# Long-endurance survey drone with vertical take-off

**Who needs it and why**
- Survey and inspection firms that fly their own aircraft and pay for the repairs.
- Their sites have no runway, and small multirotors land too soon.

**Product**
- A hybrid fixed-wing drone: it rises and lands vertically on electric power, and cruises on its wing with a petrol engine.

**Flight**
- Take-off mass: 45 kg at most
- Payload: 10 kg, flown for 3 hours
- Cruise: 100 km/h
- Hover: 4 minutes in all per flight, at full mass
- Lift reserve: thrust of 1.5 times the weight at sea level
- Loads: 3 g in flight, touchdown at 1 m/s
- Outdoors, −10 to +40 °C

**Payload interface (fixed)**
- Four M3 screws on a rectangle of 118 x 136 mm
- Hangs up to 230 mm below its mounting face
- Supply of 7.4 V

**Site and transport**
- Starts from a pad 5 m square
- No packed piece larger than 2.1 x 0.85 x 0.75 m
- Two people make it ready within 30 minutes

**Safety and repair**
- Lift power and ignition can each be cut from outside, with every hatch shut.
- A mechanic with hand tools can change motors, propellers, servos and the fuel tank without cutting or gluing.
- Drives, bearings and wheels are catalogue items.

**Business**
- 100 aircraft a year
- Making cost: 20,000 euros each
- All tooling together: 60,000 euros

The designer's answer:

## What 45 kg asks for

The weight is 441 N. If lift is ten times drag, cruise at 27.8 m/s takes 44 N x 27.8 = 1.2 kW, or 1.9 kW at the shaft with a 65% propeller. At 0.7 kg/kWh, three hours burn 4.0 kg. A 5 kg tank leaves a reserve, so 45 − 10 − 5 leaves a budget of 30 kg for the dry aircraft.

Stations below run aft (y) from the wing's leading edge at the root; z is height above the floor.

## Separate lift and cruise drives

| Choice | Taken | Rejected, and why |
|---|---|---|
| Lift | Four fixed rotors | Tilting electric rotors that also cruise: 1.9 kW x 3 h = 5.7 kWh, 30 kg of cells at 190 Wh/kg |
| Engine | Pusher behind the pod | Nose engine: its oily exhaust passes the payload |
| Tail carrier | Two booms, which also hold the rotors | One central boom: it would cross the pusher's disc |
| Tail | Inverted V | Tailplane and two fins: more surfaces to drive |

The rotors sweep a radius of 335 mm and the pusher 330 mm. With the booms 710 mm from the centre line, 45 mm remain between the discs, seen from above. The rotors' midpoint is y = 89. The tank is centred at y = 90 and the payload at y = 122, so neither upsets the hover much.

The wing spans 4.49 m with about 1.1 m². At 100 km/h it needs a lift coefficient of 441 / (473 x 1.1) = 0.85. It parts 375 mm from the centre, which keeps each outer wing at 1.90 m.

## Drives against their loads

| Axis | Needed | Available |
|---|---|---|
| Lift rotor, hover | 1.7 kW at about 4,700 rpm = 3.5 N m | 4.2 N m rated, 8 peak |
| Pusher, cruise | 1.9 kW at 5,500 rpm = 3.3 N m | 5 N m rated |
| Aileron at 120 km/h | 0.0415 m² x 0.05 m x 680 Pa x 0.3 = 0.42 N m | servo 0.8 N m rated, 2.5 peak |
| Ruddervator at 120 km/h | 0.0342 x 0.045 x 680 x 0.35 = 0.37 N m | same servo |

All rotors are direct drive, with no gearbox to service. Each lift motor runs in two 6901 bearings. Two 18 Ah packs in series give 51.8 V; hover draws about 155 A, so they last 18 / 155 h = 7.0 minutes, or 5.6 at 80% discharge.

## Carrying the lift into the wing

**Joiner.** At 3 g an outer wing carries about 517 N, centred 789 mm beyond its seam. At the pod's bearers, 106 mm from the centre line, that makes 517 x 1.058 = 547 N m. The 30 x 24 carbon joiner has a section modulus of 1,565 mm³ and sees 350 MPa. Past its sleeve, two carbon caps of 16 x 2.5 carry the bending.

**Boom.** One rotor at its estimated 191 N pulls 528 mm ahead of the front wing clamp: 101 N m, or 87 MPa in the 30 x 26 tube alone. A second tube inside doubles it past both clamps and the wiring slot.

**Twist.** If a rear rotor pulls fully and its front partner stops, the wing sees 191 x 0.594 = 113 N m. Aluminium ribs and a 36 mm sleeve take this to the root. There a pin 141 mm behind the joiner holds it with 800 N, so the plastic skins needn't.

## Skins at 100 a year

Carbon laminate would be lighter, but every skin costs hours of hand lay-up. I take vacuum-formed polycarbonate, 1 mm thick on foam cores for wing and tail. It serves the cost aim and costs mass. Held by the carbon spar, a skin 40 K warmer sees about 2,350 x 67e-6 x 40 = 6 MPa.

| Pieces | Material and process | What that asks of the shape |
|---|---|---|
| Wing and tail skins, deck, nose shells | PC, formed in hollow tools | Open on one side; draft at coves |
| Pod tub | 0.6 mm aluminium 5052, cut and rolled | Flat belly and sides, round chines |
| Cores | XPS foam, routed | 7 mm inside corners |
| Frames, keel, floors | Birch plywood, laser-cut | Flat; varnished after gluing where petrol can reach |
| Cowl, winglets, pylons | PA12, powder printed | Ways out for powder |
| Control surfaces | Spruce strip | Constant section |
| Clamps, nose-leg blocks | 7075, milled | Plain outlines, drilled from few sides |
| Main gear bow | 8 mm 7075, cut and rolled | One radius |
| Tank | HDPE, rotomoulded | 16 mm outside corners |
| Booms, joiner, spar caps, motors, engine, servos, wheels | Bought | Standard sizes |

The tub is aluminium because petrol attacks polycarbonate. One clamp design serves all twelve places on the booms.

## Petrol beside electrics

The tank holds 6.8 l and is filled through a valve in the pod's side. A plywood firewall with a 0.4 mm steel shield separates it from the engine. Hose and leads cross in FKM grommets. Lead clips keep wiring beside the tank, and the tank and engine bays drain through the belly.

Each lift motor has its own 10 AWG pair and 100 A fuse, for 89 A at most. Blind-mating connectors part with wing and boom. Phase leads pass the motor plate in a grommet. The red arming plug in the belly cuts all lift power; a switch beside the centre line cuts the ignition. The engine's generator charges the 7.4 V packs, which also feed the payload.

## Touchdown

At 1 m/s, with the rotors still carrying the weight, 22.5 J go into the main legs. At about 25 N/mm each leg peaks near 750 N. The bow yields at its bolts at about 505 MPa x 584 mm³ / 278 mm = 1,060 N.

The nose leg carries about 84 N at rest, so 0.5 x 8.6 kg x 1² = 4.3 J go into it. On a 10 mm piston, a spring of 1.7 mm wire would absorb 2.1 J and bottom at about 0.7 m/s. So the piston measures 12 mm and the wire 2.3 mm: the spring goes from 115 to 387 N over 19 mm and absorbs 4.8 J. I allow 500 N for the leg's fork.

## Assembly and service

Frames, tank fittings and harness go into the open tub; then come deck, tank, nose, gear, engine and cowl. Each wing is built in its lower skin and closed by the upper.

On site the wings slide onto the joiner, with one lock screw each. Each boom is held by four clamp screws, and the tail by two union nuts. Motors, servos and propellers are screwed on. To change the tank, tail and wings come off, the joiner is drawn and the deck panels come away. The tank then rises through a 152 mm gap, 3 mm clear each side.

## Check against the brief

The changes called for below aren't in the model yet; mass, lead plugs and costing hold up its release.

- **45 kg with 10 kg for 3 hours: missed.** The pieces add up to an estimated 33.4 kg dry, still to be weighed, against the 30 kg budget. Full payload leaves 1.6 kg of fuel, about 1.2 hours. Three hours leave 7.6 kg of payload. The dry aircraft must lose 3.4 kg, first through laminate skins and lift packs sized closer to 4 minutes, which must still feed all four rotors at full thrust; the saving, the balance with a lighter nose, and the lay-up's cost have to be worked out.
- **Cruise at 100 km/h:** to be tested; 1.9 kW of the engine's 4.8.
- **Hover for 4 minutes:** to be tested; 5.6 calculated.
- **Lift reserve of 1.5:** to be tested; 4 x 191 / 441 = 1.7.
- **3 g:** to be tested; the joiner is calculated, the spar caps and the bonded joints aren't proven. Their stresses, and the bought joiner's strength against its 350 MPa, must be worked out before the load test.
- **Touchdown at 1 m/s:** to be tested. The main bow has margin; the nose leg's spring has room for 4.8 J, against 4.3 J.
- **−10 to +40 °C:** to be tested, engine cooling above all. The skins grow more than the carbon that they are bonded to, so the shear in the bond at their ends has to be worked out. Rain isn't covered yet: the speed controllers stand in open airflow and must be sealed types.
- **Payload:** met. The screw pattern and 7.4 V are provided; 230 mm below a 288 mm belly leaves 58 mm, and about 28 mm when the main legs give 30 mm at touchdown.
- **Pad:** met, 4.49 x 2.44 m.
- **Packing:** met. The wing is 1.90 m long, each boom 1.86 m, the tail 1.70 x 0.63 m, and the pod, with the joiner drawn, 1.6 m long, 0.75 m wide and 0.64 m high; lift propellers are turned across their booms and the pusher level.
- **Ready in 30 minutes:** to be tested. The eight clamp screws that hold the booms to the wings are nylon-patched like the wings' lock screws, and renewed when the patch wears; thread lock would be needed afresh each time, and takes about a day to harden fully.
- **Outside cut-offs:** met, by plug and switch.
- **Repair by hand tools:** missed as drawn. Motors, propellers and servos are screwed on and the tank is strapped, but the plugs in the servo and motor leads aren't laid out yet. Each of these leads must get a plug within a mechanic's reach, and room for it has to be found. A tank change needs tail and wings off.
- **Catalogue drives, bearings and wheels:** to be tested. All are bought. A 16 mm collar on each main axle lets the wheel's hub be 35 mm long and centred; without it the hub would be 51 mm long and off centre. A wheel of 124 x 42 mm with such a hub and a 12 mm bore must still be found in a catalogue.
- **100 a year, cost and tooling:** not costed. Pieces, hours and tools must be priced against the 20,000 and 60,000 euros before release. Laser-cut frames, printed fairings and repeated clamps and servos serve them, and formed skins as far as the mass lets them stay.

Formed walls also vary a little in thickness, and the pod's shells meet edge to edge over frames. I accept both for cheap tools.

design.py (build123d, millimetres) builds the pieces and their assembly, and ends with product, the parts list, where each made piece names the folder of its shop programs. Its other words: bodies: what moves as one, the first standing still; joins: how the copies of a body hold; joints: a tree, each at 0 in the pose drawn; stops: copies that meet at the end of a range; loops: pins that close a linkage; springs: their two ends; cables: drawn only; order: each copy with the way it comes from, and how far; show: about six seconds of the product at work; yearly: how many are made in a year; spec: the ratings, loads, sizes and flows of such a product; drives: what moves each axis; tools: tool points with their payload; balances: it walks, flies, swims or balances. Part 1 of 6:

FILE: design.py
"""Hybrid VTOL fixed-wing drone: four electric lift rotors on two booms, a petrol pusher, an inverted-V tail."""
from collections import namedtuple
from functools import cache
from itertools import accumulate
from math import atan2, cos, degrees, hypot, pi, radians, sin, sqrt, tan

from build123d import *


BOND = 0.1  # glue line between a skin and what it lies on
SEAM = 0.09  # each shell stops this short of a parting plane
LIP = 0.6  # half the thickness of a trailing edge

# Wing: the leading edge at the root seam is y = 0
CHORD_Z, ROOT_X, PANEL_SPAN, DIHEDRAL = 510, 375, 1735, 0.5
ROOT_CHORD, TIP_CHORD, TIP_SWEEP = 315, 180, 13
WING_WALL = 1  # bonded to foam cores
# half a section: height and crest as shares of the chord, fullness of the nose, where the straight run starts
UPPER, LOWER, TAIL_FOIL = (0.112, 0.33, 1.1, 0.55), (0.044, 0.2, 2.0, 0.3), (0.06, 0.3, 1.5, 0.45)
HALF_SPAN, WINGLET_Z, WINGLET_CANT, WINGLET_BEND = 2250, 695, 62, 75
WINGLET_LE, WINGLET_CHORD = 208, 66

# Pod
NOSE_Y, NOSE_Z, SEAM_Y, COWL_Y, TAIL_WALL_Y = -825, 333, -350, 525, 615
BELLY_Z, DECK_Z, CHINE_R = 288, 554, 34
NOSE_SPLIT_Z = 337  # where the nose belly meets the nose shells
POD_WALL = 1.8
# The pod's tub is rolled from aluminium sheet, which keeps its thickness and which petrol doesn't harm
TUB_WALL, POD_FRONT, POD_REAR = 0.6, (114, 133), (103, 122)  # half widths at the belly and at the chord plane
TUB_TOP = CHORD_Z - BOND
# y and z of its upper edge, which stands inside the root fairings
TUB_EDGE = [(SEAM_Y, TUB_TOP), (-335, TUB_TOP), (-300, 476), (-150, 454), (190, 453), (443, 495), (495, TUB_TOP), (COWL_Y, TUB_TOP)]
# y, half width, height of the widest line, crown, keel, half width at the keel, chine radius, fullness of the crown
NOSE = [(-825, 8, 333, 341, 325, 8, 7.5, 2), (-821, 21, 336, 360, 318, 19, 15, 2), (-805, 38, 342, 388, 311, 33, 24, 2),
        (-765, 61, 357, 425, 302, 50, 31, 2.05), (-695, 86, 385, 464, 292, 71, 34, 2.2), (-595, 110, 430, 503, 288, 94, 34, 2.4),
        (-485, 126, 472, 533, 288, 109, 34, 2.7), (-350, 133, 508, 554, 288, 114, 34, 3.5), (-335, 133, 510, 555, 288, 114, 34, 3.5)]
# wing root blend: x, leading edge, trailing edge, then height, nose length and tail length of the upper side
DECK = [(0, -580, 720, 44, 200, 170), (30, -580, 720, 44, 200, 170), (62, -560, 705, 44, 205, 175), (92, -490, 645, 44, 210, 200),
        (115, -425, 565, 44, 218, 240), (133, -352, 515, 43.5, 230, 290), (165, -215, 470, 42, 230, 330), (220, -122, 415, 39.5, 200, 310),
        (295, -48, 358, 37, 145, 255), (375, 0, 315, 35.3, 104, 211), (390, 5, 309, 35, 101, 205)]
# x, then depth, nose length and tail length of the lower side
FILLET = [(100, 120, 400, 480), (115, 84, 350, 470), (133, 58, 290, 450), (165, 36, 200, 400), (220, 22.5, 135, 350), (295, 16.3, 92, 300),
          (375, 13.9, 63, 252), (390, 13.7, 61, 243)]
HATCH_REAR_Z, HATCH_FRONT, HATCH_GAP = 514, (-742, 398), 0.6
HATCH_R, HATCH_BEVEL = 7, 5  # the router's corner
HATCH_SEAM = (1.2, 0.3)  # the line along its crown: width, depth

# Booms and tail
BOOM_X, BOOM_Z, BOOM_D = 710, 480, 30
FRONT_Y, REAR_Y = -490, 668
TAIL_ANGLE, TAIL_Y, TAIL_END_Y = 36, 1260, 1575
FOOT_CHORD, APEX_CHORD = 205, 130
TAIL_SPAN = BOOM_X / cos(radians(TAIL_ANGLE))
FIN_SPAN, FIN_LE, FIN_CHORD = 165, 90, 115

# Control surfaces: the same servo, frame, hinges and linkage on all four
AILERON_CHORD, AILERON_FROM, AILERON_TO, AILERON_THROW, AILERON_SERVO = 50, 795, 1625, 20, 1105
RUDDER_CHORD, RUDDER_FROM, RUDDER_TO, RUDDER_THROW, RUDDER_SERVO = 45, 60, 820, 25, 450
TAIL_START, TAIL_END = 24, 852
COVE_GAP, END_GAP, WELL_DRAFT = 1.2, 1.5, 2
HINGE_D, HINGE_L, HINGE_INSET = 4.4, 16, 50
ARM_L, ROD_L, HORN_L, LINK_X = 20, 50, 16.5, 4.5
SERVO_L, SERVO_W, SERVO_H, SERVO_EARS, SERVO_AXIS = 35.5, 15, 33, 47, 8.5
WELL_X, WELL_Y, WELL_CORNER = (-50, 18), (-36, 18), 3  # the servo's opening, from its arm

# Boom clamps, under the wing and under the motors
CLAMP_Y, CLAMP_T, CLAMP_W, CLAMP_PITCH, SADDLE_H, CAP_EAR, CLAMP_GAP = (38, 205), 12, 48, 39, 18, 11, 0.5
LOOM_Y, LOOM_SLOT, CLAMP_SLOT = 148, (28, 70), (49, 10)  # where the wiring and the clamps' spacers pass out of the wing
ACCESS_S, ACCESS_Y, ACCESS_LAP, ACCESS_T = (195, 265), (140, 240), 6, 1  # the hand hole under each inner wing, and its panel

# Openings in the pod
COVER_Y, COVER_HALF, WINDOW_Y, WINDOW_HALF = (-322, 95), (92, 86), 292, 84
PUCK_Y, PUCK_W, PUCK_L = -325, 52, 44
BAY_HOLES = [(-283, 96), (122, 136), (352, 130)]  # middle and length of the three belly openings
BAY_HALF, PORT_Y, PORT_D = 50, -140, 96
AIR_HOLE = (482, 110, 56)  # under the dorsal scoop: middle, width, length
GEAR_Y, GEAR_BOLTS = 234, (100, 26)
SWITCH_X, SWITCH_Y, SWITCH_HOLE = -36, -208, 10.2  # the ignition switch, in the belly ahead of the tank bay
ARMING_Y, ARMING_FLANGE, ARMING_BODY = -314, (64, 24), (42, 22, 26)  # the arming plug, in the belly
VENT_X, VENT_Y, VENT_HOLE, VENT_DROP = -40, 274, 6.2, 40  # the tank's vent fitting ends well below the belly
DRAIN_Y, DRAIN_D = (-25, 505), 6  # of the tank bay and the engine bay
GUTTER_DRAINS = [(x, y) for x in (-69, 69) for y in (40, VENT_Y)]  # at the keel's edges
VALVE_Y, VALVE_Z, VALVE_DOUBLER = 330, 418, (44, 1.2)  # the fuelling valve, in the left side
AERIAL_XY, AERIAL_HOLE, AERIAL_STUB, AERIAL_L = (345, 40), 6.2, 11, 175  # the radio's whip, under the left wing root
THROTTLE_Y, NEEDLE_X, NEEDLE_HOLE = 488, 11, 8  # the carburettor; its two needles are set from below
NOSE_LEG_Y, STRUT_D = -478, 17
PIN_Y, PIN_Z, LOCK_X = 215, 519, 358  # the wing's locating pin and its lock screw
BAY_SCREWS = [(x, y) for y0, length in BAY_HOLES for x in (-59, 59) for y in (y0 - length / 2, y0 + length / 2)]
PORT_ANGLES = (30, 150, 270)
PORT_SCREWS = [(54 * cos(radians(a)), PORT_Y + 54 * sin(radians(a))) for a in PORT_ANGLES]
NOSE_SCREWS, ARMING_SCREWS, COVER_HOLE = [(-28, -585), (28, -585)], [(-27, ARMING_Y), (27, ARMING_Y)], 3.6


# ---------------------------------------------------------------- faired surfaces
def fair(rows, at):
    """The row at any station, on smooth curves that pass through the given rows and never overshoot them."""
    rates = [[(v - u) / (b[0] - a[0]) for u, v in zip(a, b)] for a, b in zip(rows, rows[1:])]
    slopes = [rates[0], *([2 * p * q / (p + q) if p * q > 0 else 0 for p, q in zip(a, b)] for a, b in zip(rates, rates[1:])), rates[-1]]
    k = max(i for i in range(len(rows) - 1) if i == 0 or rows[i][0] <= at)
    h = rows[k + 1][0] - rows[k][0]
    t = (at - rows[k][0]) / h
    return [(1 + 2 * t) * (1 - t) ** 2 * a + t * (1 - t) ** 2 * h * p + t * t * (3 - 2 * t) * b + t * t * (t - 1) * h * q
            for a, b, p, q in zip(rows[k], rows[k + 1], slopes[k], slopes[k + 1])][1:]


def rise(s, chord, height, nose, tail, full, straight):
    """Height of half an aerofoil at s behind its leading edge: a round nose, a crest, and a straight run to the lip."""
    if s < nose:
        u = sqrt(max(s, 0) / nose)
        return (height + LIP) * (full * u + (3 - 2 * full) * u**2 + (full - 2) * u**3) - LIP
    t = max(1 - (chord - s) / tail, 0)
    return LIP + (height - LIP) * (1 - t * t / (straight * (2 - straight)) if t < straight else 2 * (1 - t) / (2 - straight))


def half_foil(x, le, chord, shape, side, count=28):
    """Points of one side of a section; shape is (height, nose length, tail length, fullness, straight)."""
    runs = [chord * (1 - cos(pi / 2 * k / count)) for k in range(count + 1)]
    return [Vector(x, le + s, side * rise(s, chord, *shape)) for s in runs]


def scaled(foil, chord):
    height, crest, full, straight = foil
    return height * chord, crest * chord, (1 - crest) * chord, full, straight


def inset(grid, depth, toward):
    """The same net of points, moved square to its surface; toward tells the inner side at the net's middle. Its end rows stay flat."""
    def normal(i, j):
        along = grid[min(i + 1, len(grid) - 1)][j] - grid[max(i - 1, 0)][j]
        return along.cross(grid[i][min(j + 1, len(grid[0]) - 1)] - grid[i][max(j - 1, 0)]).normalized()
    if normal(len(grid) // 2, len(grid[0]) // 2).dot(Vector(toward)) < 0:
        depth = -depth
    moved = [[p + normal(i, j) * depth for j, p in enumerate(row)] for i, row in enumerate(grid)]
    for i in (0, -1):
        plane = Plane(grid[i][0], z_dir=(1, 0, 0) if abs(grid[i][0].X - grid[i][5].X) < 1e-6 else (0, 1, 0))
        moved[i] = [p.project_to_plane(plane) for p in moved[i]]
    return moved


def curve(points):
    return Edge.make_spline(points, parameters=list(range(len(points))))


def hull(grid, lid=None):
    """The solid lofted through a net's rows, each closed by a straight line, or by two legs to the height lid."""
    wires = []
    for row in grid:
        corners = [row[-1], *(Vector(p.X, p.Y, lid) for p in (row[-1], row[0]) if lid is not None), row[0]]
        wires.append(Wire([curve(row), *(Edge.make_line(a, b) for a, b in zip(corners, corners[1:]))]))
    return Solid.make_loft(wires, ruled=len(wires) == 2)


def block(x0, x1, y0, y1, z0, z1):
    return Solid.make_box(abs(x1 - x0), abs(y1 - y0), abs(z1 - z0), Plane((min(x0, x1), min(y0, y1), min(z0, z1))))


def evenly(line, count):
    """count + 1 points at even steps along a fine polyline."""
    run = [0, *accumulate((b - a).length for a, b in zip(line, line[1:]))]
    points = []
    for k in range(count):
        s = run[-1] * k / count
        i = max(n for n, r in enumerate(run[:-1]) if r <= s)
        points.append(line[i] + (line[i + 1] - line[i]) * ((s - run[i]) / (run[i + 1] - run[i])))
    return [*points, line[-1]]


def paced(row_at, start, end, count):
    """count + 1 rows from start to end, so spaced that each differs as much from the last: a loft through uneven sections bulges."""
    places = [start + (end - start) * k / 120 for k in range(121)]
    rows = [row_at(s) for s in places]
    run = [0, *accumulate(sqrt(sum((q - p).length ** 2 for p, q in zip(a, b))) for a, b in zip(rows, rows[1:]))]
    table = list(zip(run, places))
    return [row_at(fair(table, run[-1] * k / count)[0]) for k in range(count + 1)]


def pod_side(y, half, widest, keel, keel_half, radius):
    """From the middle of the flat belly round the chine and up the leaning side."""
    lean = atan2(half - keel_half, widest - keel)
    flat = max(keel_half - radius * tan(pi / 4 - lean / 2), 0.1)
    turns = [(pi / 2 - lean) * k / 20 for k in range(21)]
    return [Vector(0, y, keel), *(Vector(flat + radius * sin(a), y, keel + radius * (1 - cos(a))) for a in turns), Vector(half, y, widest)]


def nose_row(y):
    """A ring from crown to crown by way of the keel."""
    half, widest, crown, keel, keel_half, radius, full = fair(NOSE, y)
    top = [Vector(half * cos(a) ** (2 / full), y, widest + (crown - widest) * sin(a) ** (2 / full)) for a in (pi / 120 * n for n in range(1, 60))]
    side = evenly([*pod_side(y, half, widest, keel, keel_half, radius), *top, Vector(0.01, y, crown)], 26)
    return [Vector(-p.X, p.Y, p.Z) for p in side[:0:-1]] + side


@cache
def nose_net(depth=0):
    if not depth:
        return paced(nose_row, NOSE_Y, NOSE[-1][0], 26)
    return [[Vector(-0.01, a.Y, a.Z), *row, Vector(0.01, b.Y, b.Z)] for a, *row, b in inset(nose_net(), depth, (0, 0, 1))]


@cache
def nose_body(depth=0):
    return hull(nose_net(depth))


def deck_row(x):
    le, te, height, nose, tail = fair(DECK, abs(x))
    return [p + Vector(0, 0, CHORD_Z) for p in half_foil(x, le, te - le, (height, nose, tail, *UPPER[2:]), 1, 36)]


@cache
def deck_net():
    left = paced(deck_row, 0, DECK[-1][0], 26)
    return [[Vector(-p.X, p.Y, p.Z) for p in row] for row in left[:0:-1]] + left


@cache
def deck_body(depth=0):
    """All above the chord plane between the wing seams."""
    return hull(inset(deck_net(), depth, (0, 0, -1)) if depth else deck_net(), CHORD_Z - 6 - depth)


def fillet_row(x):
    le, te = fair(DECK, x)[:2]
    return [p + Vector(0, 0, CHORD_Z) for p in half_foil(x, le, te - le, (*fair(FILLET, x), *LOWER[2:]), -1, 36)]


@cache
def fillet_body(depth=0):
    """The underside of the left wing root, which swells into the pod's side."""
    grid = paced(fillet_row, FILLET[0][0], FILLET[-1][0], 22)
    return hull(inset(grid, depth, (0, 0, 1)) if depth else grid, CHORD_Z + 6 + depth)


def pod_widths(y):
    t = (y - SEAM_Y) / (COWL_Y - SEAM_Y)
    return [a + (b - a) * t for a, b in zip(POD_FRONT, POD_REAR)]


def pod_outline(y, depth=0, top=CHORD_Z + 4):
    """The pod's section under the wing, depth inside its skin."""
    low, high = pod_widths(y)
    lean = (high - low) / (CHORD_Z - BELLY_Z)
    low, high = (low + lean * (z - BELLY_Z) - depth * hypot(1, lean) for z in (BELLY_Z + depth, top))
    with BuildSketch(Plane.XZ.offset(-y)) as outline:
        Polygon((-low, BELLY_Z + depth), (low, BELLY_Z + depth), (high, top), (-high, top), align=None)
        fillet(outline.vertices().group_by(Axis.Y)[0], CHINE_R - depth)
    return outline.sketch.face()


@cache
def tub_body(depth=0):
    """The pod under the wing: a flat belly, two round chines and two flat sides that close in toward the tail."""
    front, rear = SEAM_Y - 12, COWL_Y + 12
    left = Solid.extrude(pod_outline(front, depth), (pod_widths(rear)[0] - pod_widths(front)[0], rear - front, 0))
    with BuildPart() as body:
        add(left)
        split(bisect_by=Plane.YZ)
        mirror(about=Plane.YZ)
    return body.part


def wing_plan(s):
    """Leading edge and chord at s outboard of the root seam."""
    return TIP_SWEEP * s / PANEL_SPAN, ROOT_CHORD + (TIP_CHORD - ROOT_CHORD) * s / PANEL_SPAN


def tail_plan(s):
    """Leading edge and chord at s from the boom toward the apex."""
    t = s / TAIL_SPAN
    return (TAIL_END_Y - APEX_CHORD - TAIL_Y) * t, FOOT_CHORD + (APEX_CHORD - FOOT_CHORD) * t


@cache
def panel_half(plan, foil, side, start, end, depth=0):
    """One side of a straight tapered panel, in the panel's frame: x along it, z = 0 its chord plane."""
    grid = [half_foil(s, *plan(s), scaled(foil, plan(s)[1]), side, 22) for s in (start + (end - start) * k / 3 for k in range(4))]
    return hull(inset(grid, depth, (0, 0, -side)) if depth else grid, -side * (3 + depth))


def foil_face(le, chord, upper, lower, thin=1.0, depth=0.0, short=0.0):
    """A whole section in the plane x = 0; or what lies depth inside it, ending short of the trailing edge."""
    sides = []
    for foil, side in ((upper, 1), (lower, -1)):
        shape = scaled((foil[0] * thin, *foil[1:]), chord)
        points = [Vector(0, le + depth, 0)]
        for k in range(1, 17):
            s = 2.2 * depth + (chord - short - 2.2 * depth) * (1 - cos(pi / 2 * k / 16))
            slope = (rise(s, chord, *shape) - rise(s - 0.01, chord, *shape)) / 0.01
            height = rise(s, chord, *shape) + (0 if depth else LIP * max(0, 1 - 10 * s / chord))
            points.append(Vector(0, le + s + depth * slope / hypot(1, slope), side * (height - depth / hypot(1, slope))))
        sides.append(points)
    return Face(Wire([curve(sides[0]), Edge.make_line(sides[0][-1], sides[1][-1]), curve(sides[1][::-1])]))


def other(place):
    """The same place on the other side of the aircraft."""
    (x, y, z), (a, b, c) = place.position, place.orientation
    return Location((-x, y, z), (a, -b, -c))


def both(*places):
    return [*places, *(other(p) for p in places)]


def mirrored(shape):
    with BuildPart() as part:
        add(shape)
        mirror(about=Plane.YZ, mode=Mode.REPLACE)
    return part.part


def corners(width, length, x=0, y=0):
    return [(x + i * width / 2, y + j * length / 2) for i in (-1, 1) for j in (-1, 1)]


def drill(points, d, z0, z1):
    """Upright holes from z0 to z1, to be subtracted."""
    return [Solid.make_cylinder(d / 2, abs(z1 - z0), Plane((x, y, min(z0, z1)))) for x, y in points]


# ---------------------------------------------------------------- wing and tail skins
Panel = namedtuple("Panel", "plan upper lower start end flap flap_from flap_to throw servo")
WING = Panel(wing_plan, UPPER, LOWER, 0.8, PANEL_SPAN, AILERON_CHORD, AILERON_FROM, AILERON_TO, AILERON_THROW, AILERON_SERVO)
TAIL = Panel(tail_plan, TAIL_FOIL, TAIL_FOIL, TAIL_START, TAIL_END, RUDDER_CHORD, RUDDER_FROM, RUDDER_TO, RUDDER_THROW, RUDDER_SERVO)
WING_AT = Pos(ROOT_X, 0, CHORD_Z) * Rot(0, -DIHEDRAL, 0)  # the left wing
TAIL_AT = Pos(-BOOM_X, TAIL_Y, BOOM_Z) * Rot(0, -TAIL_ANGLE, 0)  # the right tail panel


def surface(panel, ahead):
    """Heights of the upper and the lower side at this distance ahead of the trailing edge, at the servo."""
    chord = panel.plan(panel.servo)[1]
    return [side * rise(chord - ahead, chord, *scaled(foil, chord)) for foil, side in ((panel.upper, 1), (panel.lower, -1))]


def hinge_at(panel):
    """On the hinge line behind the servo, x along that line."""
    sweep = atan2(sum(panel.plan(1)) - sum(panel.plan(0)), 1)
    return Location((panel.servo, sum(panel.plan(panel.servo)) - panel.flap / cos(sweep), sum(surface(panel, panel.flap)) / 2), (0, 0, degrees(sweep)))


def half_depth(panel):
    """Half the control surface's thickness at its hinge."""
    top, under = surface(panel, panel.flap)
    return (top - under) / 2


def horn_tilt(panel):
    """Slope of the control surface's underside."""
    return atan2(-surface(panel, panel.flap)[1] - LIP, panel.flap)


def horn_at(panel):
    """In the hinge's frame: on the underside, below the hinge."""
    return Location((0, 0, -half_depth(panel)), (degrees(horn_tilt(panel)), 0, 0))


def horn_eye(panel):
    return (horn_at(panel) * Pos(0, 0, -HORN_L)).position


def servo_at(panel):
    """In the hinge's frame: on the servo's shaft, in the middle of its arm."""
    return Pos(horn_eye(panel) + Vector(0, -ROD_L, ARM_L))


def bevelled(width, length, corner, grow=0.0):
    """A rectangle with its corners cut off, grown all round."""
    with BuildSketch() as outline:
        Rectangle(width + 2 * grow, length + 2 * grow)
        chamfer(outline.vertices(), corner + grow * (2 - sqrt(2)))
    return outline.sketch


def well(x0, x1, y0, y1, corner, side, grow):
    """A boss of the forming tool, with draft: the skin turns in round it and leaves an opening."""
    out = grow - 8 * tan(radians(WELL_DRAFT))
    with BuildPart() as boss:
        with BuildSketch(Plane(((x0 + x1) / 2, (y0 + y1) / 2, -8 * side), z_dir=(0, 0, side), x_dir=(1, 0, 0))):
            add(bevelled(x1 - x0, y1 - y0, corner, out))
        extrude(amount=48)
        draft(boss.faces().filter_by(Axis.Z, reverse=True), Plane((0, 0, -8 * side), z_dir=(0, 0, -side)), WELL_DRAFT)
    return boss.part


def flat(place):
    """That place, brought down to the chord plane."""
    return Pos(0, 0, -place.position.Z) * place


@cache
def panel_form(panel, side, depth=0):
    """The shape of the hollow tool for one skin, or the room inside that skin."""
    hinge = hinge_at(panel)
    with BuildPart() as form:
        add(panel_half(panel.plan, panel.upper if side > 0 else panel.lower, side, panel.start - 12 - depth, panel.end + 12 + depth, depth))
        add(flat(hinge) * well(panel.flap_from - panel.servo - END_GAP, panel.flap_to - panel.servo + END_GAP, -COVE_GAP, 90, 1, side, depth), mode=Mode.SUBTRACT)
        if side < 0:
            add(flat(hinge * servo_at(panel)) * well(*WELL_X, *WELL_Y, WELL_CORNER, side, depth), mode=Mode.SUBTRACT)
        if side < 0 and panel is WING:
            (x0, y0), *_, (x1, y1) = corners(*LOOM_SLOT, BOOM_X - ROOT_X, LOOM_Y)
            add([well(x0, x1, y0, y1, 7, side, depth), well(*ACCESS_S, *ACCESS_Y, 7, side, depth)], mode=Mode.SUBTRACT)
            for y in CLAMP_Y:
                (x0, y0), *_, (x1, y1) = corners(*CLAMP_SLOT, BOOM_X - ROOT_X, y)
                add(well(x0, x1, y0, y1, 2.5, side, depth), mode=Mode.SUBTRACT)
    return form.part


def hinge_places(panel):
    first, last = panel.flap_from + HINGE_INSET - panel.servo, panel.flap_to - HINGE_INSET - panel.servo
    return [first + (last - first) * k / 3 for k in range(4)]


def hinge_holes(panel, depth):
    """In the hinge's frame; a negative depth runs forward."""
    return [Solid.make_cylinder(HINGE_D / 2 + 0.05, abs(depth), Plane((x, 0, 0), z_dir=(0, depth, 0))) for x in hinge_places(panel)]


@cache
def panel_skin(panel, side):
    with BuildPart() as skin:
        add(panel_form(panel, side))
        add(block(panel.start, panel.end, -50, 400, side * SEAM, side * 60), mode=Mode.INTERSECT)
        add(panel_form(panel, side, WING_WALL), mode=Mode.SUBTRACT)
        if side > 0 or panel is TAIL:
            add([hinge_at(panel) * h for h in hinge_holes(panel, -6)], mode=Mode.SUBTRACT)
    return skin.part


def make_left_upper_wing_skin():
    return panel_skin(WING, 1)


def make_left_lower_wing_skin():
    return panel_skin(WING, -1)


def make_right_upper_wing_skin():
    return mirrored(panel_skin(WING, 1))


def make_right_lower_wing_skin():
    return mirrored(panel_skin(WING, -1))


def make_right_upper_tail_skin():
    return panel_skin(TAIL, 1)


def make_right_lower_tail_skin():
    return panel_skin(TAIL, -1)


def make_left_upper_tail_skin():
    return mirrored(panel_skin(TAIL, 1))


def make_left_lower_tail_skin():
    return mirrored(panel_skin(TAIL, -1))


# ---------------------------------------------------------------- pod shells
def cover_outline(grow=0.0):
    """The centre cover; its front edge passes round the antenna."""
    (front, rear), (wide, narrow) = COVER_Y, COVER_HALF
    with BuildSketch() as outline:
        Polygon((-wide - grow, front - grow), (wide + grow, front - grow), (narrow + grow, rear + grow), (-narrow - grow, rear + grow), align=None)
        fillet(outline.vertices().group_by(Axis.Y)[0], 10 + grow)
        with Locations((0, PUCK_Y)):
            RectangleRounded(PUCK_W + 8 - 2 * grow, PUCK_L + 6 - 2 * grow, 8 - grow, mode=Mode.SUBTRACT)
        fillet(outline.vertices().filter_by(lambda v: abs(v.X) < PUCK_W and v.Y < front + 1), 3 + grow)
    return outline.sketch


def window_outline(grow=0.0):
    with BuildSketch() as outline:
        Polygon((-COVER_HALF[1] - grow, COVER_Y[1] + 0.5 - 2 * grow), (COVER_HALF[1] + grow, COVER_Y[1] + 0.5 - 2 * grow),
                (WINDOW_HALF + grow, WINDOW_Y + grow), (-WINDOW_HALF - grow, WINDOW_Y + grow), align=None)
        fillet(outline.vertices().group_by(Axis.Y)[-1], 6 + grow)
    return outline.sketch


def deck_openings():
    with BuildSketch() as openings:
        add(cover_outline(0.5))
        add(window_outline(0.5))
        with Locations((0, AIR_HOLE[0])):
            RectangleRounded(*AIR_HOLE[1:], 12)
    return openings.sketch


def belly_openings():
    with BuildSketch() as openings:
        for y, length in BAY_HOLES:
            with Locations((0, y)):
                RectangleRounded(2 * BAY_HALF, length, 12)
        with Locations((0, PORT_Y)):
            Circle(PORT_D / 2)
    return openings.sketch


PUCK_HOLES = [((0, PUCK_Y), 8), ((-16, PUCK_Y), 3.4), ((16, PUCK_Y), 3.4)]
KEEL_HOLES = [(BAY_SCREWS + PORT_SCREWS, COVER_HOLE), (corners(*GEAR_BOLTS, 0, GEAR_Y), 6.6), ([(VENT_X, VENT_Y)], VENT_HOLE), ([(SWITCH_X, SWITCH_Y)], SWITCH_HOLE)]
BELLY_HOLES = [*KEEL_HOLES, ([(0, y) for y in DRAIN_Y] + GUTTER_DRAINS, DRAIN_D), ([(k * NEEDLE_X, THROTTLE_Y) for k in (-1, 1)], NEEDLE_HOLE)]
CENTRE_BOX = (-ROOT_X, ROOT_X, SEAM_Y + SEAM, COWL_Y)


def on_side(y, z):
    """On the pod's left side, z pointing out and y up."""
    here, aft, above = (Vector(low + (high - low) * (v - BELLY_Z) / (CHORD_Z - BELLY_Z), u, v) for u, v in ((y, z), (y + 1, z), (y, z + 1)) for low, high in [pod_widths(u)])
    return Location(Plane(here, x_dir=aft - here, z_dir=(aft - here).cross(above - here)))


VALVE_AT = on_side(VALVE_Y, VALVE_Z)


def make_deck():
    with BuildPart() as deck:
        add(deck_body())
        add(block(*CENTRE_BOX, CHORD_Z + SEAM, 600), mode=Mode.INTERSECT)
        add(deck_body(POD_WALL), mode=Mode.SUBTRACT)
        extrude(Pos(0, 0, DECK_Z - 20) * deck_openings(), 30, dir=(0, 0, 1), mode=Mode.SUBTRACT)
        add([h for at, d in PUCK_HOLES for h in drill([at], d, DECK_Z - 10, DECK_Z + 5)], mode=Mode.SUBTRACT)
    return deck.part


def make_pod_shell():
    with BuildPart() as shell:
        with BuildSketch(Plane.YZ):
            Polygon((SEAM_Y, 0), (COWL_Y, 0), *TUB_EDGE[::-1], align=None)
        extrude(amount=ROOT_X, both=True)
        add(block(*CENTRE_BOX, 0, CHORD_Z), mode=Mode.INTERSECT)
        add(tub_body(), mode=Mode.INTERSECT)
        add(tub_body(TUB_WALL), mode=Mode.SUBTRACT)
        extrude(Pos(0, 0, BELLY_Z - 5) * belly_openings(), 10, dir=(0, 0, 1), mode=Mode.SUBTRACT)
        add([h for points, d in BELLY_HOLES for h in drill(points, d, BELLY_Z - 5, BELLY_Z + 5)], mode=Mode.SUBTRACT)
        add(VALVE_AT * rod(SWITCH_HOLE, (0, 0, 1), (0, 0, -1), 5), mode=Mode.SUBTRACT)
    return shell.part


def make_valve_doubler():
    with BuildSketch() as disc:
        Circle(VALVE_DOUBLER[0] / 2)
        Circle(SWITCH_HOLE / 2, mode=Mode.SUBTRACT)
    return plate(disc.sketch, VALVE_DOUBLER[1])


LOCK_HOLE = ((LOCK_X, PIN_Y), 8)
FAIRING_HOLES = {1: [LOCK_HOLE, (AERIAL_XY, AERIAL_HOLE)], -1: [LOCK_HOLE]}  # left and right


@cache
def root_fairing(hand):
    """The underside of a wing root, drawn as the left one; it is bonded to the tub's side and to the deck."""
    with BuildPart() as fairing:
        add(fillet_body())
        add(block(*CENTRE_BOX, 0, CHORD_Z - SEAM), mode=Mode.INTERSECT)
        add(fillet_body(POD_WALL), mode=Mode.SUBTRACT)
        split(bisect_by=Plane(VALVE_AT).offset(BOND))
        add([h for at, d in FAIRING_HOLES[hand] for h in drill([at], d, CHORD_Z - 20, CHORD_Z)], mode=Mode.SUBTRACT)
    return fairing.part


def make_left_root_fairing():
    return root_fairing(1)


def make_right_root_fairing():
    return mirrored(root_fairing(-1))


HATCH_TILT = degrees(atan2(HATCH_REAR_Z - HATCH_FRONT[1], SEAM_Y - HATCH_FRONT[0]))
HATCH_AT = Location((0, *HATCH_FRONT), (HATCH_TILT, 0, 0))  # the hatch lies above and behind this frame
TIP_Y = NOSE_Y + 10  # the shells end here, behind the cap that holds the pitot tube


def hatch_room(gap=0.0):
    """The opening in the nose; less a gap, the hatch, whose front corners are bevelled."""
    with BuildPart() as room:
        with BuildSketch(Plane.YZ) as side:
            with Locations((gap, gap)):
                Rectangle(520, 220, align=Align.MIN)
            corner = side.vertices().group_by(Axis.X)[0].sort_by(Axis.Y)[0]
            if gap:
                chamfer(corner, HATCH_BEVEL)
            else:
                fillet(corner, HATCH_R)
        extrude(amount=200, both=True)
    return HATCH_AT * room.part


@cache
def make_left_nose_shell():
    with BuildPart() as shell:
        add(nose_body())
        add(block(SEAM, 200, TIP_Y, SEAM_Y - SEAM, NOSE_SPLIT_Z + SEAM, 600), mode=Mode.INTERSECT)
        add(hatch_room(), mode=Mode.SUBTRACT)
        add(nose_body(POD_WALL), mode=Mode.SUBTRACT)
    return shell.part


def make_right_nose_shell():
    return mirrored(make_left_nose_shell())


def make_nose_belly():
    with BuildPart() as shell:
        add(nose_body())
        add(block(-200, 200, TIP_Y, SEAM_Y - SEAM, 0, NOSE_SPLIT_Z - SEAM), mode=Mode.INTERSECT)
        add(nose_body(POD_WALL), mode=Mode.SUBTRACT)
        add(drill([(0, NOSE_LEG_Y)], STRUT_D + 1, BELLY_Z - 5, BELLY_Z + 5) + drill(NOSE_SCREWS, COVER_HOLE, BELLY_Z - 5, BELLY_Z + 5), mode=Mode.SUBTRACT)
    return shell.part


# ---------------------------------------------------------------- standard parts
UP, DOWN = (Align.CENTER, Align.CENTER, Align.MIN), (Align.CENTER, Align.CENTER, Align.MAX)
FLIP = Rot(180, 0, 0)
TO_X, TO_MINUS_X, TO_Y, TO_MINUS_Y = Rot(0, 90, 0), Rot(0, -90, 0), Rot(-90, 0, 0), Rot(90, 0, 0)  # where a piece's z axis then points
PITCH = {2.5: 0.45, 3: 0.5, 4: 0.7, 5: 0.8, 6: 1, 10: 0.75, 36: 1}  # coarse, but for the panel bushes and the tail coupling
# head diameter, head height, key
HEADS = {"ISO4762": {2.5: (4.5, 2.5, 2), 3: (5.5, 3, 2.5), 4: (7, 4, 3), 5: (8.5, 5, 4), 6: (10, 6, 5)},
         "ISO7380": {3: (5.7, 1.65, 2), 4: (7.6, 2.2, 2.5), 5: (9.5, 2.75, 3), 6: (10.5, 3.3, 4)},
         "ISO10642": {2.5: (5.6, 1.55, 1.5), 3: (6.72, 1.86, 2), 4: (8.96, 2.48, 2.5)}, "TAPPING": {2.2: (4.2, 1.83, 1.5)}}
HEXAGON_HEADS = {5: (8, 3.5), 8: (13, 5.3)}  # ISO 4017: across flats, height
NUTS = {"ISO10511": {3: (5.5, 4), 5: (8, 6.2), 6: (10, 7), 8: (13, 9.2)}, "ISO4032": {3: (5.5, 2.4)}, "ISO4035": {6: (10, 3), 10: (16, 5)}}  # across flats, height
WASHERS = {5: (5.3, 15, 1.2), 6: (6.4, 18, 1.6)}  # ISO 7093


def turned(*profile):
    """A solid of revolution about z, from (radius, z) corners."""
    with BuildPart() as part:
        with BuildSketch(Plane.XZ):
            Polygon(*profile, align=None)
        revolve(axis=Axis.Z)
    return part.part


def rod(d, start, way, length):
    return Solid.make_cylinder(d / 2, length, Plane(start, z_dir=way))


def sleeve(outside, bore, z0, z1):
    return turned((bore / 2, z0), (outside / 2, z0), (outside / 2, z1), (bore / 2, z1))


def hexagon(across, z0, z1):
    return Solid.extrude(Face(Wire.make_polygon([(across / sqrt(3) * cos(pi * k / 3), across / sqrt(3) * sin(pi * k / 3), z0) for k in range(6)])), (0, 0, z1 - z0))


def circle_of(diameter, count, start=0):
    return [(diameter / 2 * cos(radians(start + 360 * k / count)), diameter / 2 * sin(radians(start + 360 * k / count))) for k in range(count)]


def countersunk(points, size, top, depth):
    """Holes for ISO 10642 screws, to be subtracted."""
    r, head = (size + 0.4) / 2 + 0.05 * (size > 3), HEADS["ISO10642"][size][0] / 2 + 0.02
    return [Pos(x, y, top) * turned((0, 0), (head, 0), (r, r - head), (r, -depth), (0, -depth)) for x, y in points]


@cache
def make_screw(standard, size, length):
    r, tip = size / 2, 0.12 * size
    head, height, key = HEADS[standard][size] if standard in HEADS else (size, 0, size / 2)
    head /= 2
    shank = [(0, -length), (0.2, -length), (r, 0.8 * size - length)] if standard == "TAPPING" else [(0, -length), (r - tip, -length), (r, tip - length)]
    top = {"ISO4762": [(r, 0), (head, 0), (head, 0.9 * height), (head - 0.1 * height, height), (0, height)],
           "ISO7380": [(r, 0), (head, 0), (head, 0.15 * height), (0.8 * head, 0.6 * height), (0.42 * head, height), (0, height)],
           "TAPPING": [(r, 0), (head, 0), (head, 0.55 * height), (0.67 * head, height), (0, height)],
           "ISO10642": [(r, -height), (head, 0), (0, 0)], "ISO4026": [(r, 0), (0, 0)]}[standard]
    with BuildPart() as screw:
        add(turned(*shank, *top))
        add(hexagon(key, top[-1][1] - 0.4 * size, top[-1][1]), mode=Mode.SUBTRACT)
    return screw.part


@cache
def make_hexagon_bolt(size, length):
    across, height = HEXAGON_HEADS[size]
    with BuildPart() as bolt:
        add([hexagon(across, 0, height), turned((0, -length), (size / 2 - 0.6, -length), (size / 2, 0.6 - length), (size / 2, 0), (0, 0))])
    return bolt.part


@cache
def make_nut(standard, size):
    across, height = NUTS[standard][size]
    with BuildPart() as nut:
        add(hexagon(across, 0, height * (0.7 if standard == "ISO10511" else 1)))
        Cylinder(0.47 * across, height, align=UP)
        Cylinder(size / 2, height, align=UP, mode=Mode.SUBTRACT)
    return nut.part


@cache
def make_washer(size):
    bore, outside, thickness = WASHERS[size]
    return sleeve(outside, bore, 0, thickness)


@cache
def make_spacer(size, length):
    return sleeve(2 * size, size + 0.2, 0, length)


@cache
def make_shoulder_screw(length):
    """ISO 7379, shoulder 6."""
    d, size, reach, neck, head, height, key = 6, 5, 9.5, 2.4, 10, 4.5, 3
    with BuildPart() as screw:
        add(turned((0, -reach), (size / 2 - 0.5, -reach), (size / 2, 0.5 - reach), (size / 2, -neck), (0.38 * size, -neck), (0.38 * size, 0), (d / 2, 0),
                   (d / 2, length), (head / 2, length), (head / 2, length + height - 0.4), (head / 2 - 0.4, length + height), (0, length + height)))
        add(hexagon(key, length + height / 2, length + height), mode=Mode.SUBTRACT)
    return screw.part


@cache
def make_standoff(length):
    """M3, male-female."""
    with BuildPart() as post:
        add(hexagon(5.5, 0, length))
        Cylinder(1.5, 6, align=DOWN)
        add(drill([(0, 0)], 3, length - 6, length), mode=Mode.SUBTRACT)
    return post.part


def plate(sketch, thickness, plane=Plane.XY):
    """A flat piece, standing on its plane."""
    with BuildPart() as part:
        with BuildSketch(plane):
            add(sketch)
        extrude(amount=thickness)
    return part.part


def holes(points, d):
    """Round holes in the sketch that is being drawn."""
    return [Face(Wire.make_circle(d / 2, Plane((x, y, 0)))) for x, y in points]


def notch(x0, x1, y0, y1):
    return Face(Wire.make_polygon([(x0, y0), (x1, y0), (x1, y1), (x0, y1)] if (x1 - x0) * (y1 - y0) > 0 else [(x0, y0), (x0, y1), (x1, y1), (x1, y0)]))


def laid(face, plane=Plane.YZ):
    """A face of that plane as a sketch, its normal up."""
    face = plane.to_local_coords(face)
    face = Pos(0, 0, -face.center().Z) * face
    return face if face.normal_at().Z > 0 else -face


def across(body, y):
    """A body's section at y, as a sketch in x and z."""
    return laid(body.intersect(Face.make_rect(2000, 2000, Plane.XZ.offset(-y))).faces()[0], Plane.XZ)


# ---------------------------------------------------------------- wing structure
RIB_INSET = WING_WALL + BOND
WEB_T, CAP_W, CAP_T, SPAR_FROM, SPAR_TO = 6, 16, 2.5, 1, 1690
JOINER_Y, JOINER_Z, JOINER_D, JOINER_HALF, SLEEVE_D = 74, 522, 30, 736, 32
SLEEVE_BORE, CENTRE_SLEEVE_X = JOINER_D + 0.1, (103, 374)  # from each bearer to its centre rib; between them the tank lifts out
# The wing's sleeve takes the bending from the spar through the shear blocks, and carries the boom's torque to the root rib
WING_SLEEVE_D, WING_SLEEVE_L, SLEEVE_PLUG_X, SHEAR_BLOCK_H = 36, 370, JOINER_HALF + 2.7, 24
TAPE_W, TAPE_T = 12, 0.4  # the glass tape that joins the skins inside the leading edge
BOOM_IN_WING = (WING_AT.inverse() * Pos(BOOM_X, 0, BOOM_Z)).position
BOOM_AT = WING_AT * Pos(BOOM_IN_WING)  # on the left boom's axis, under the leading edge
HARDPOINT_Z, HARDPOINT_W, HARDPOINT_L, HARDPOINT_T = 34, 66, 18, 3
RIBS = {"Root rib": (4, 6), "Inner boom rib": (BOOM_IN_WING.X - 29, 4), "Outer boom rib": (BOOM_IN_WING.X + 29, 4), "Tip rib": (1615, 4)}  # station, thickness
METAL_RIBS = ("Root rib", "Inner boom rib", "Outer boom rib")
SHEAR_BLOCKS = {"Root shear block": METAL_RIBS[:2], "Boom shear block": METAL_RIBS[1:]}
LOOM_WAY, LOOM_WAY_Z, GUARD_T = (54, 16), 13, 0.8  # through the boom ribs, edged with a strip
PLUG_W, PLUG_H, PLUG_L, PLUG_Z = 46, 18, 18, 521  # the connectors at the root and over the boom
PLUG_FLANGE, PLUG_FLANGE_T, PLUG_EARS, PLUG_PILOT = 66, 3, [(0, -28), (0, 28)], 1.6
ROOT_FLOAT, PYLON_FLOAT = 1, 0.5  # each way, of the plugs in their flanges
SOCKET_FRAME = (80, 30, 3)  # behind the centre rib; both root connectors are screwed on from the open root
PYLON_SEAM, SOCKET_PLATE, SOCKET_PLATE_Z, TOWER_Z = 27, (53.8, 70, 4), 33.3, 23  # heights above the boom's axis
PIN_D, PIN_L, PIN_GROOVE, PIN_COLLAR, PIN_SPIGOT = 10, 27, 7, (14, 8), (8, 5.5)
COMPASS_SIZE, COMPASS_Y, COMPASS_Z = (22, 30, 9), 104, 2  # on the tip rib, far from the lift currents
REAR_SPAR_W, REAR_SPAR_AHEAD, FLAP_LAND, FLAP_BEVEL = 10, 4, 5, 30


def in_wing(s, z):
    """Height above the wing's chord plane of a point at the height z."""
    return (z - CHORD_Z - s * sin(radians(DIHEDRAL))) / cos(radians(DIHEDRAL))


def spar_line(s):
    """The crest line: y, and the heights inside the upper and the lower skin."""
    le, chord = wing_plan(s)
    crest = UPPER[1] * chord
    return le + crest, UPPER[0] * chord - RIB_INSET - 0.1, RIB_INSET + 0.2 - rise(crest, chord, *scaled(LOWER, chord))


def along_spar(side):
    """Halfway along the spar, y pointing outboard: inside the upper (1) or lower (2) skin, or on the chord plane (0)."""
    a, b = (Vector(s, spar_line(s)[0], spar_line(s)[side] if side else 0) for s in (SPAR_FROM, SPAR_TO))
    across = (b - a).cross(Vector(0, 0, 1))
    return Location(Plane((a + b) / 2, x_dir=across, z_dir=across.cross(b - a)))


@cache
def make_spar_cap():
    with BuildPart() as cap:
        Box(CAP_W, SPAR_TO - SPAR_FROM - 0.6, CAP_T)
    return cap.part


@cache
def make_spar_web():
    middle = (SPAR_FROM + SPAR_TO) / 2
    top, under = ([(s - middle, spar_line(s)[k] + way * (CAP_T + 0.1)) for s in (SPAR_FROM + 0.5, SPAR_TO)] for k, way in ((1, -1), (2, 1)))
    with BuildSketch() as web:
        Polygon(*under, *top[::-1], align=None)
        for name, (s, t) in RIBS.items():
            half = t / 2 + (0.45 if name == "Root rib" else 0.15)  # the root rib leans by the dihedral
            add(notch(s - middle - half, s - middle + half, sum(spar_line(s)[1:]) / 2 - 0.1, 40), mode=Mode.SUBTRACT)
    return plate(web.sketch, WEB_T, Plane.YZ.offset(-WEB_T / 2))


def rib_end(panel, s, t):
    """Where a rib meets the rear spar."""
    edge = min(sum(panel.plan(s + k * t / 2)) for k in (-1, 1))
    return edge - (panel.flap + REAR_SPAR_AHEAD + REAR_SPAR_W) / cos(radians(hinge_at(panel).orientation.Z)) - 0.15


ROOT_RIB_PIN = (PIN_Y, in_wing(RIBS["Root rib"][0], PIN_Z))
ROOT_RIB_SCREWS = [(LOOM_Y + y, in_wing(RIBS["Root rib"][0], PLUG_Z)) for _, y in PLUG_EARS]


@cache
def make_wing_rib(name):
    s, t = RIBS[name]
    le, chord = wing_plan(s + t / 2)
    y, top, under = spar_line(s)
    with BuildSketch() as rib:
        add(laid(foil_face(le, chord, UPPER, LOWER, depth=RIB_INSET, short=24)))
        add([notch(y - CAP_W / 2 - 0.25, y + CAP_W / 2 + 0.25, *z) for z in ((top - CAP_T - 0.1, 50), (-20, under + CAP_T + 0.1))], mode=Mode.SUBTRACT)
        add(notch(y - WEB_T / 2 - 0.15, y + WEB_T / 2 + 0.15, -20, (top + under) / 2 + 0.1), mode=Mode.SUBTRACT)
        add(notch(-10, le + TAPE_W + 1, -20, 40), mode=Mode.SUBTRACT)
        if s > AILERON_FROM:
            add(notch(rib_end(WING, s, t), 400, -20, 40), mode=Mode.SUBTRACT)
        if name in METAL_RIBS:
            add(holes([(JOINER_Y, in_wing(s, JOINER_Z))], WING_SLEEVE_D + 0.3), mode=Mode.SUBTRACT)
        if name == "Root rib":
            add(holes([ROOT_RIB_PIN], PIN_SPIGOT[0]) + holes(ROOT_RIB_SCREWS, 3) + holes([(36, 7)], 20), mode=Mode.SUBTRACT)
            with Locations((LOOM_Y, in_wing(s, PLUG_Z))):
                Rectangle(PLUG_W + 2 * ROOT_FLOAT, PLUG_H + 2 * ROOT_FLOAT, mode=Mode.SUBTRACT)
        elif name in METAL_RIBS:
            with Locations((LOOM_Y, LOOM_WAY_Z)):
                SlotOverall(*LOOM_WAY, mode=Mode.SUBTRACT)
            z = in_wing(s, BOOM_Z + HARDPOINT_Z)
            add([notch(c - HARDPOINT_L / 2 - 0.15, c + HARDPOINT_L / 2 + 0.15, z - 0.1, z + HARDPOINT_T + 0.1) for c in CLAMP_Y], mode=Mode.SUBTRACT)
    return plate(rib.sketch, t, Plane.YZ.offset(-t / 2))


@cache
def make_tube(outside, bore, length, lead=0.0, mouth=0.0):
    """Along x; its ends are chamfered by lead outside and by mouth inside."""
    with BuildPart() as tube:
        add(rod(outside, (-length / 2, 0, 0), (1, 0, 0), length))
        add(rod(bore, (-length / 2, 0, 0), (1, 0, 0), length), mode=Mode.SUBTRACT)
        for size, rims in ((lead, -1), (mouth, 0)):
            if size:
                chamfer(tube.edges().filter_by(GeomType.CIRCLE).group_by(SortBy.RADIUS)[rims], size)
    return tube.part


def make_sleeve_plug():
    """It keeps the joiner from wandering out of the other wing."""
    with BuildSketch() as disc:
        Circle(SLEEVE_BORE / 2 - 0.1)
        Circle(2, mode=Mode.SUBTRACT)
    return plate(disc.sketch, 4, Plane.YZ.offset(-2))


def between_ribs(name):
    """Where a shear block starts and ends, from the root seam."""
    (inner, t), (outer, u) = (RIBS[rib] for rib in SHEAR_BLOCKS[name])
    return inner + t / 2 + 0.5, outer - u / 2 - 0.5


@cache
def make_shear_block(name):
    """Between the sleeve, which lies on x, and the spar's web."""
    start, end = between_ribs(name)
    middle = (start + end) / 2
    with BuildPart() as filler:
        with BuildSketch():
            Polygon((start - middle, 0), (end - middle, 0), *((s - middle, spar_line(s)[0] - WEB_T / 2 - BOND - JOINER_Y) for s in (end, start)), align=None)
        extrude(amount=SHEAR_BLOCK_H / 2, both=True)
        add(rod(WING_SLEEVE_D + 2 * BOND, (start - middle, 0, 0), (1, 0, 0), end - start), mode=Mode.SUBTRACT)
    return filler.part


@cache
def make_loom_guard():
    with BuildSketch() as ring:
        SlotOverall(*(size - BOND for size in LOOM_WAY))
        SlotOverall(*(size - 2 * GUARD_T for size in LOOM_WAY), mode=Mode.SUBTRACT)
    return plate(ring.sketch, 6, Plane.YZ.offset(-3))


def panel_room(panel, start, end, depth=RIB_INSET, short=50):
    """What lies depth inside a panel's skins."""
    return Solid.make_loft([Pos(s, 0, 0) * foil_face(*panel.plan(s), panel.upper, panel.lower, depth=depth, short=short).outer_wire() for s in (start, end)], ruled=True)

@cache
def nose_tape(panel, start, end):
    with BuildPart() as tape:
        with BuildSketch():
            Polygon((start + 1, -10), (end - 1, -10), *((s, panel.plan(s)[0] + TAPE_W) for s in (end - 1, start + 1)), align=None)
        extrude(amount=30, both=True)
        add(panel_room(panel, start, end), mode=Mode.INTERSECT)
        add(panel_room(panel, start, end, RIB_INSET + TAPE_T), mode=Mode.SUBTRACT)
    return tape.part


def make_left_wing_tape():
    return nose_tape(WING, SPAR_FROM, SPAR_TO)


def make_right_wing_tape():
    return mirrored(make_left_wing_tape())


def make_tail_tape():
    return nose_tape(TAIL, TAIL_START + SPIGOT_L + 5, TAIL_END - SPIGOT_L)


def under_wing(s, y):
    le, chord = wing_plan(s)
    return Vector(s, y, -rise(y - le, chord, *scaled(LOWER, chord)))


def access_at():
    """In the wing's frame: on the flat of its underside, z pointing in."""
    s, y = sum(ACCESS_S) / 2, sum(ACCESS_Y) / 2
    along, aft = (under_wing(s + u, y + v) - under_wing(s, y) for u, v in ((1, 0), (0, 1)))
    return Location(Plane(under_wing(s, y), x_dir=along, z_dir=along.cross(aft)))


ACCESS_SIZE, ACCESS_FRAME_T = [high - low for low, high in (ACCESS_S, ACCESS_Y)], 6.5
ACCESS_SCREWS = corners(*(size - 16 for size in ACCESS_SIZE))


@cache
def make_access_panel():
    with BuildSketch() as panel:
        RectangleRounded(*(size + 2 * ACCESS_LAP for size in ACCESS_SIZE), 10)
        add(holes(ACCESS_SCREWS, 2.5), mode=Mode.SUBTRACT)
    return plate(panel.sketch, ACCESS_T, Plane.XY.offset(-ACCESS_T / 2))


@cache
def make_access_frame():
    """It is bonded into the hand hole, and takes the panel's screws."""
    with BuildSketch() as frame:
        add(bevelled(*ACCESS_SIZE, 7, -0.3))
        add(bevelled(*(size - 6 for size in ACCESS_SIZE), 15), mode=Mode.SUBTRACT)
        add(holes(ACCESS_SCREWS, 1.8), mode=Mode.SUBTRACT)
    return plate(frame.sketch, ACCESS_FRAME_T)


@cache
def make_hardpoint():
    with BuildSketch() as outline:
        RectangleRounded(HARDPOINT_W, HARDPOINT_L, 2)
        add(holes([(-CLAMP_PITCH / 2, 0), (CLAMP_PITCH / 2, 0)], 4.5), mode=Mode.SUBTRACT)
    return plate(outline.sketch, HARDPOINT_T)


@cache
def make_socket_plate():
    with BuildSketch() as outline:
        Rectangle(*SOCKET_PLATE[:2])
        Rectangle(PLUG_H + 0.3, PLUG_W + 0.3, mode=Mode.SUBTRACT)
        add(holes(PLUG_EARS, PLUG_PILOT), mode=Mode.SUBTRACT)
    return plate(outline.sketch, SOCKET_PLATE[2])


GROOVE_Z, GROOVE_W, PIN_LEAD, PIN_THREAD, PIN_PLAY = ROOT_X + 1 - LOCK_X, 4.6, 1.5, 13, 0.05


@cache
def make_wing_pin():
    """Its spigot sits in the root rib; its collar stops on the pin block, which puts the groove over the lock screw."""
    r, collar, spigot, seat = PIN_D / 2, PIN_COLLAR[0] / 2, (PIN_SPIGOT[0] - PIN_PLAY) / 2, -PIN_SPIGOT[1]
    with BuildPart() as pin:
        add(turned((0, seat), (spigot - 0.3, seat), (spigot, seat + 0.3), (spigot, 0), (collar, 0), (collar, PIN_COLLAR[1] - 0.5), (collar - 0.5, PIN_COLLAR[1]),
                   (r, PIN_COLLAR[1]), (r, PIN_L - PIN_LEAD), (r - PIN_LEAD, PIN_L), (0, PIN_L)))
        add(sleeve(PIN_D + 1, PIN_GROOVE, GROOVE_Z - GROOVE_W / 2, GROOVE_Z + GROOVE_W / 2), mode=Mode.SUBTRACT)
        add(Pos(0, 0, seat) * tap_hole(5, PIN_THREAD), mode=Mode.SUBTRACT)
    return pin.part


def tap_hole(size, depth):
    """A blind tapped hole along +z, with its core hole three pitches deeper."""
    core, floor = (size - PITCH[size]) / 2, depth + 3 * PITCH[size]
    return turned((0, 0), (size / 2, 0), (size / 2, depth), (core, depth), (core, floor), (0, floor + 0.6 * core))


PIN_BLOCK = (20, 24, 20)  # along the pin, across, high
PIN_BLOCK_DROP, ROOT_RIB_X, ROOT_RIB_T = 11, 371, 6


@cache
def make_pin_block():
    length, width, height = PIN_BLOCK
    with BuildPart() as holder:
        add(block(-length / 2, length / 2, -width / 2, width / 2, -PIN_BLOCK_DROP, height - PIN_BLOCK_DROP))
        add(rod(PIN_D + 0.2, (-length / 2, 0, 0), (1, 0, 0), length), mode=Mode.SUBTRACT)
        add(drill([(0, 0)], 4, -PIN_BLOCK_DROP, 0), mode=Mode.SUBTRACT)
    return holder.part


@cache
def make_loom_connector(male, flange, sunk=False):
    """Four power contacts and twelve signal contacts; z points to its mate, z = 0 lies in the seam, and the flange begins that far behind it."""
    pin = turned((0, -1), (3, -1), (3, 5.5), (1.8, 7.5), (0, 7.5)) if male else turned((0, -8.5), (3.1, -8.5), (3.1, -1.3), (4.1, 0), (0, 0))
    with BuildPart() as body:
        add(block(-PLUG_H / 2, PLUG_H / 2, -PLUG_W / 2, PLUG_W / 2, -PLUG_L, -0.3))
        with BuildSketch(Plane.XY.offset(-flange)):
            RectangleRounded(PLUG_H, PLUG_FLANGE, 4)
        extrude(amount=-PLUG_FLANGE_T)
        add(countersunk(PLUG_EARS, 3, -flange, PLUG_FLANGE_T) if sunk else drill(PLUG_EARS, 2.5, -flange, -flange - PLUG_FLANGE_T), mode=Mode.SUBTRACT)
        add([*(Pos(x, y, 0) * pin for x, y in corners(8.4, 32)), block(-4, 4, -8, 8, -0.3, 4) if male else block(-4.2, 4.2, -8.2, 8.2, -5, 0)], mode=Mode.ADD if male else Mode.SUBTRACT)
    return body.part


@cache
def make_socket_frame():
    with BuildSketch() as frame:
        RectangleRounded(*SOCKET_FRAME[1::-1], 4)
        Rectangle(PLUG_H + 0.4, PLUG_W + 0.4, mode=Mode.SUBTRACT)
        add(holes(PLUG_EARS, 3), mode=Mode.SUBTRACT)
    return plate(frame.sketch, SOCKET_FRAME[2])


def flap_outline(panel):
    """Section of a control surface about its hinge: a bevelled nose, and the wedge of the trailing edge."""
    middle, h = sum(surface(panel, panel.flap)) / 2, half_depth(panel)
    back = 0.5 + (h - FLAP_LAND / 2) * tan(radians(FLAP_BEVEL))
    top, under = (z - middle for z in surface(panel, panel.flap - back))
    return [(0.5, -FLAP_LAND / 2), (back, under), (panel.flap, -LIP - middle), (panel.flap, LIP - middle), (back, top), (0.5, FLAP_LAND / 2)]


def flap_ends(panel):
    """Along the hinge line, from the servo."""
    return panel.flap_from - panel.servo, panel.flap_to - panel.servo


HORN_SCREWS, HORN_BASE, HORN_PILOT = [(-5.5, 11), (5.5, 11)], 3, (1.5, 7)


@cache
def control_surface(panel):
    start, end = flap_ends(panel)
    with BuildPart() as flap:
        with BuildSketch(Plane.YZ.offset(start)):
            Polygon(*flap_outline(panel), align=None)
        extrude(amount=end - start)
        add([Pos(x, 0, 0) * TO_Y * blind_hole(HINGE_D + 0.1, HINGE_L + 0.5) for x in hinge_places(panel)], mode=Mode.SUBTRACT)
        add([horn_at(panel) * Pos(x, y, -0.5) * blind_hole(HORN_PILOT[0], HORN_PILOT[1] + 0.5) for x, y in HORN_SCREWS], mode=Mode.SUBTRACT)
    return flap.part


def blind_hole(d, depth):
    return turned((0, 0), (d / 2, 0), (d / 2, depth), (0, depth + 0.3 * d))


def make_left_aileron():
    return control_surface(WING)


def make_right_aileron():
    return mirrored(control_surface(WING))


def make_right_ruddervator():
    return control_surface(TAIL)


def make_left_ruddervator():
    return mirrored(control_surface(TAIL))


def rear_spar_outline(panel):
    """Section about the hinge line: it fills the panel ahead of the cove, where that is thinnest."""
    chord, middle = panel.plan(panel.flap_to)[1], sum(surface(panel, panel.flap)) / 2
    inner = lambda ahead, foil, side: (-ahead, side * (rise(chord - panel.flap - ahead, chord, *scaled(foil, chord)) - RIB_INSET - 0.04) - middle)
    rear, front = REAR_SPAR_AHEAD, REAR_SPAR_AHEAD + REAR_SPAR_W
    return [inner(front, panel.lower, -1), inner(rear, panel.lower, -1), inner(rear, panel.upper, 1), inner(front, panel.upper, 1)]


@cache
def make_rear_spar(panel):
    start, end = flap_ends(panel)
    with BuildPart() as spar:
        with BuildSketch(Plane.YZ):
            Polygon(*rear_spar_outline(panel), align=None)
        extrude(amount=(end - start) / 2, both=True)
        add([Pos(-(start + end) / 2, 0, 0) * h for h in hinge_holes(panel, -20)], mode=Mode.SUBTRACT)
    return spar.part


@cache
def make_hinge_half(forked):
    """Half a hinge point: the barbed pin with the tongue runs forward, the one with the fork aft."""
    way = 1 if forked else -1
    with BuildPart() as half:
        for x0, x1 in ((-1.5, -0.7), (0.7, 1.5)) if forked else ((-0.6, 0.6),):
            add([rod(3, (x0, 0, 0), (1, 0, 0), x1 - x0), block(x0, x1, 0, 3 * way, -1.5, 1.5)])
        add(rod(HINGE_D, (0, 2.2 * way, 0), (0, way, 0), HINGE_L - 2.2))
        add(rod(1.2 if forked else 1.3, (-1, 0, 0), (1, 0, 0), 2), mode=Mode.ADD if forked else Mode.SUBTRACT)
    return half.part


# ---------------------------------------------------------------- servos and linkage
SERVO_TOP, SERVO_EAR_Z, SERVO_EAR_T, SERVO_PITCH = -6, -13, 2, 42  # along the shaft, from the middle of the arm
SERVO_MIDDLE = SERVO_AXIS - SERVO_L / 2
LUG_SPAN, LUG_HALF = (-36, -9), 24.5  # a wing servo has flat lugs in place of ears
LUG_SCREWS = corners(21, SERVO_PITCH, sum(LUG_SPAN) / 2, SERVO_MIDDLE)
FRAME_FLOOR, COVER_T = -9, 1
FRAME_SCREWS = corners(WELL_X[1] - WELL_X[0] - 10, WELL_Y[1] - WELL_Y[0] - 10, sum(WELL_X) / 2, sum(WELL_Y) / 2)


@cache
def make_servo_case(flat_lugs):
    with BuildPart() as case:
        with BuildSketch(Plane.XY.offset(SERVO_TOP)), Locations((0, SERVO_MIDDLE)):
            RectangleRounded(SERVO_W, SERVO_L, 1.5)
        extrude(amount=-SERVO_H)
        if flat_lugs:
            add(block(-SERVO_EAR_T / 2, SERVO_EAR_T / 2, SERVO_MIDDLE - LUG_HALF, SERVO_MIDDLE + LUG_HALF, *LUG_SPAN))
            add([rod(2.4, (-SERVO_EAR_T, y, z), (1, 0, 0), 2 * SERVO_EAR_T) for z, y in LUG_SCREWS], mode=Mode.SUBTRACT)
        else:
            with BuildSketch(Plane.XY.offset(SERVO_EAR_Z)), Locations((0, SERVO_MIDDLE)):
                RectangleRounded(SERVO_W, SERVO_EARS, 1.5)
                with Locations((0, -SERVO_PITCH / 2), (0, SERVO_PITCH / 2)):
                    Circle(1.4, mode=Mode.SUBTRACT)
            extrude(amount=SERVO_EAR_T)
        add(drill([(0, 0)], 12, SERVO_TOP, SERVO_TOP + 1.5))
        add(drill([(0, 0)], 6, SERVO_TOP - 6, SERVO_TOP + 2), mode=Mode.SUBTRACT)
    return case.part


@cache
def make_servo_arm():
    """The 25-tooth output shaft with its arm, which points along +y."""
    with BuildPart() as arm:
        with BuildSketch(Plane.XY.offset(-1.5)):
            Polygon((-4.5, 0), (4.5, 0), (3.2, ARM_L), (-3.2, ARM_L), align=None)
            Circle(4.5)
            with Locations((0, ARM_L)):
                Circle(3.2)
                Circle(1.55, mode=Mode.SUBTRACT)
        extrude(amount=3)
        add(drill([(0, 0)], 5.9, SERVO_TOP - 5.9, 3))
    return arm.part
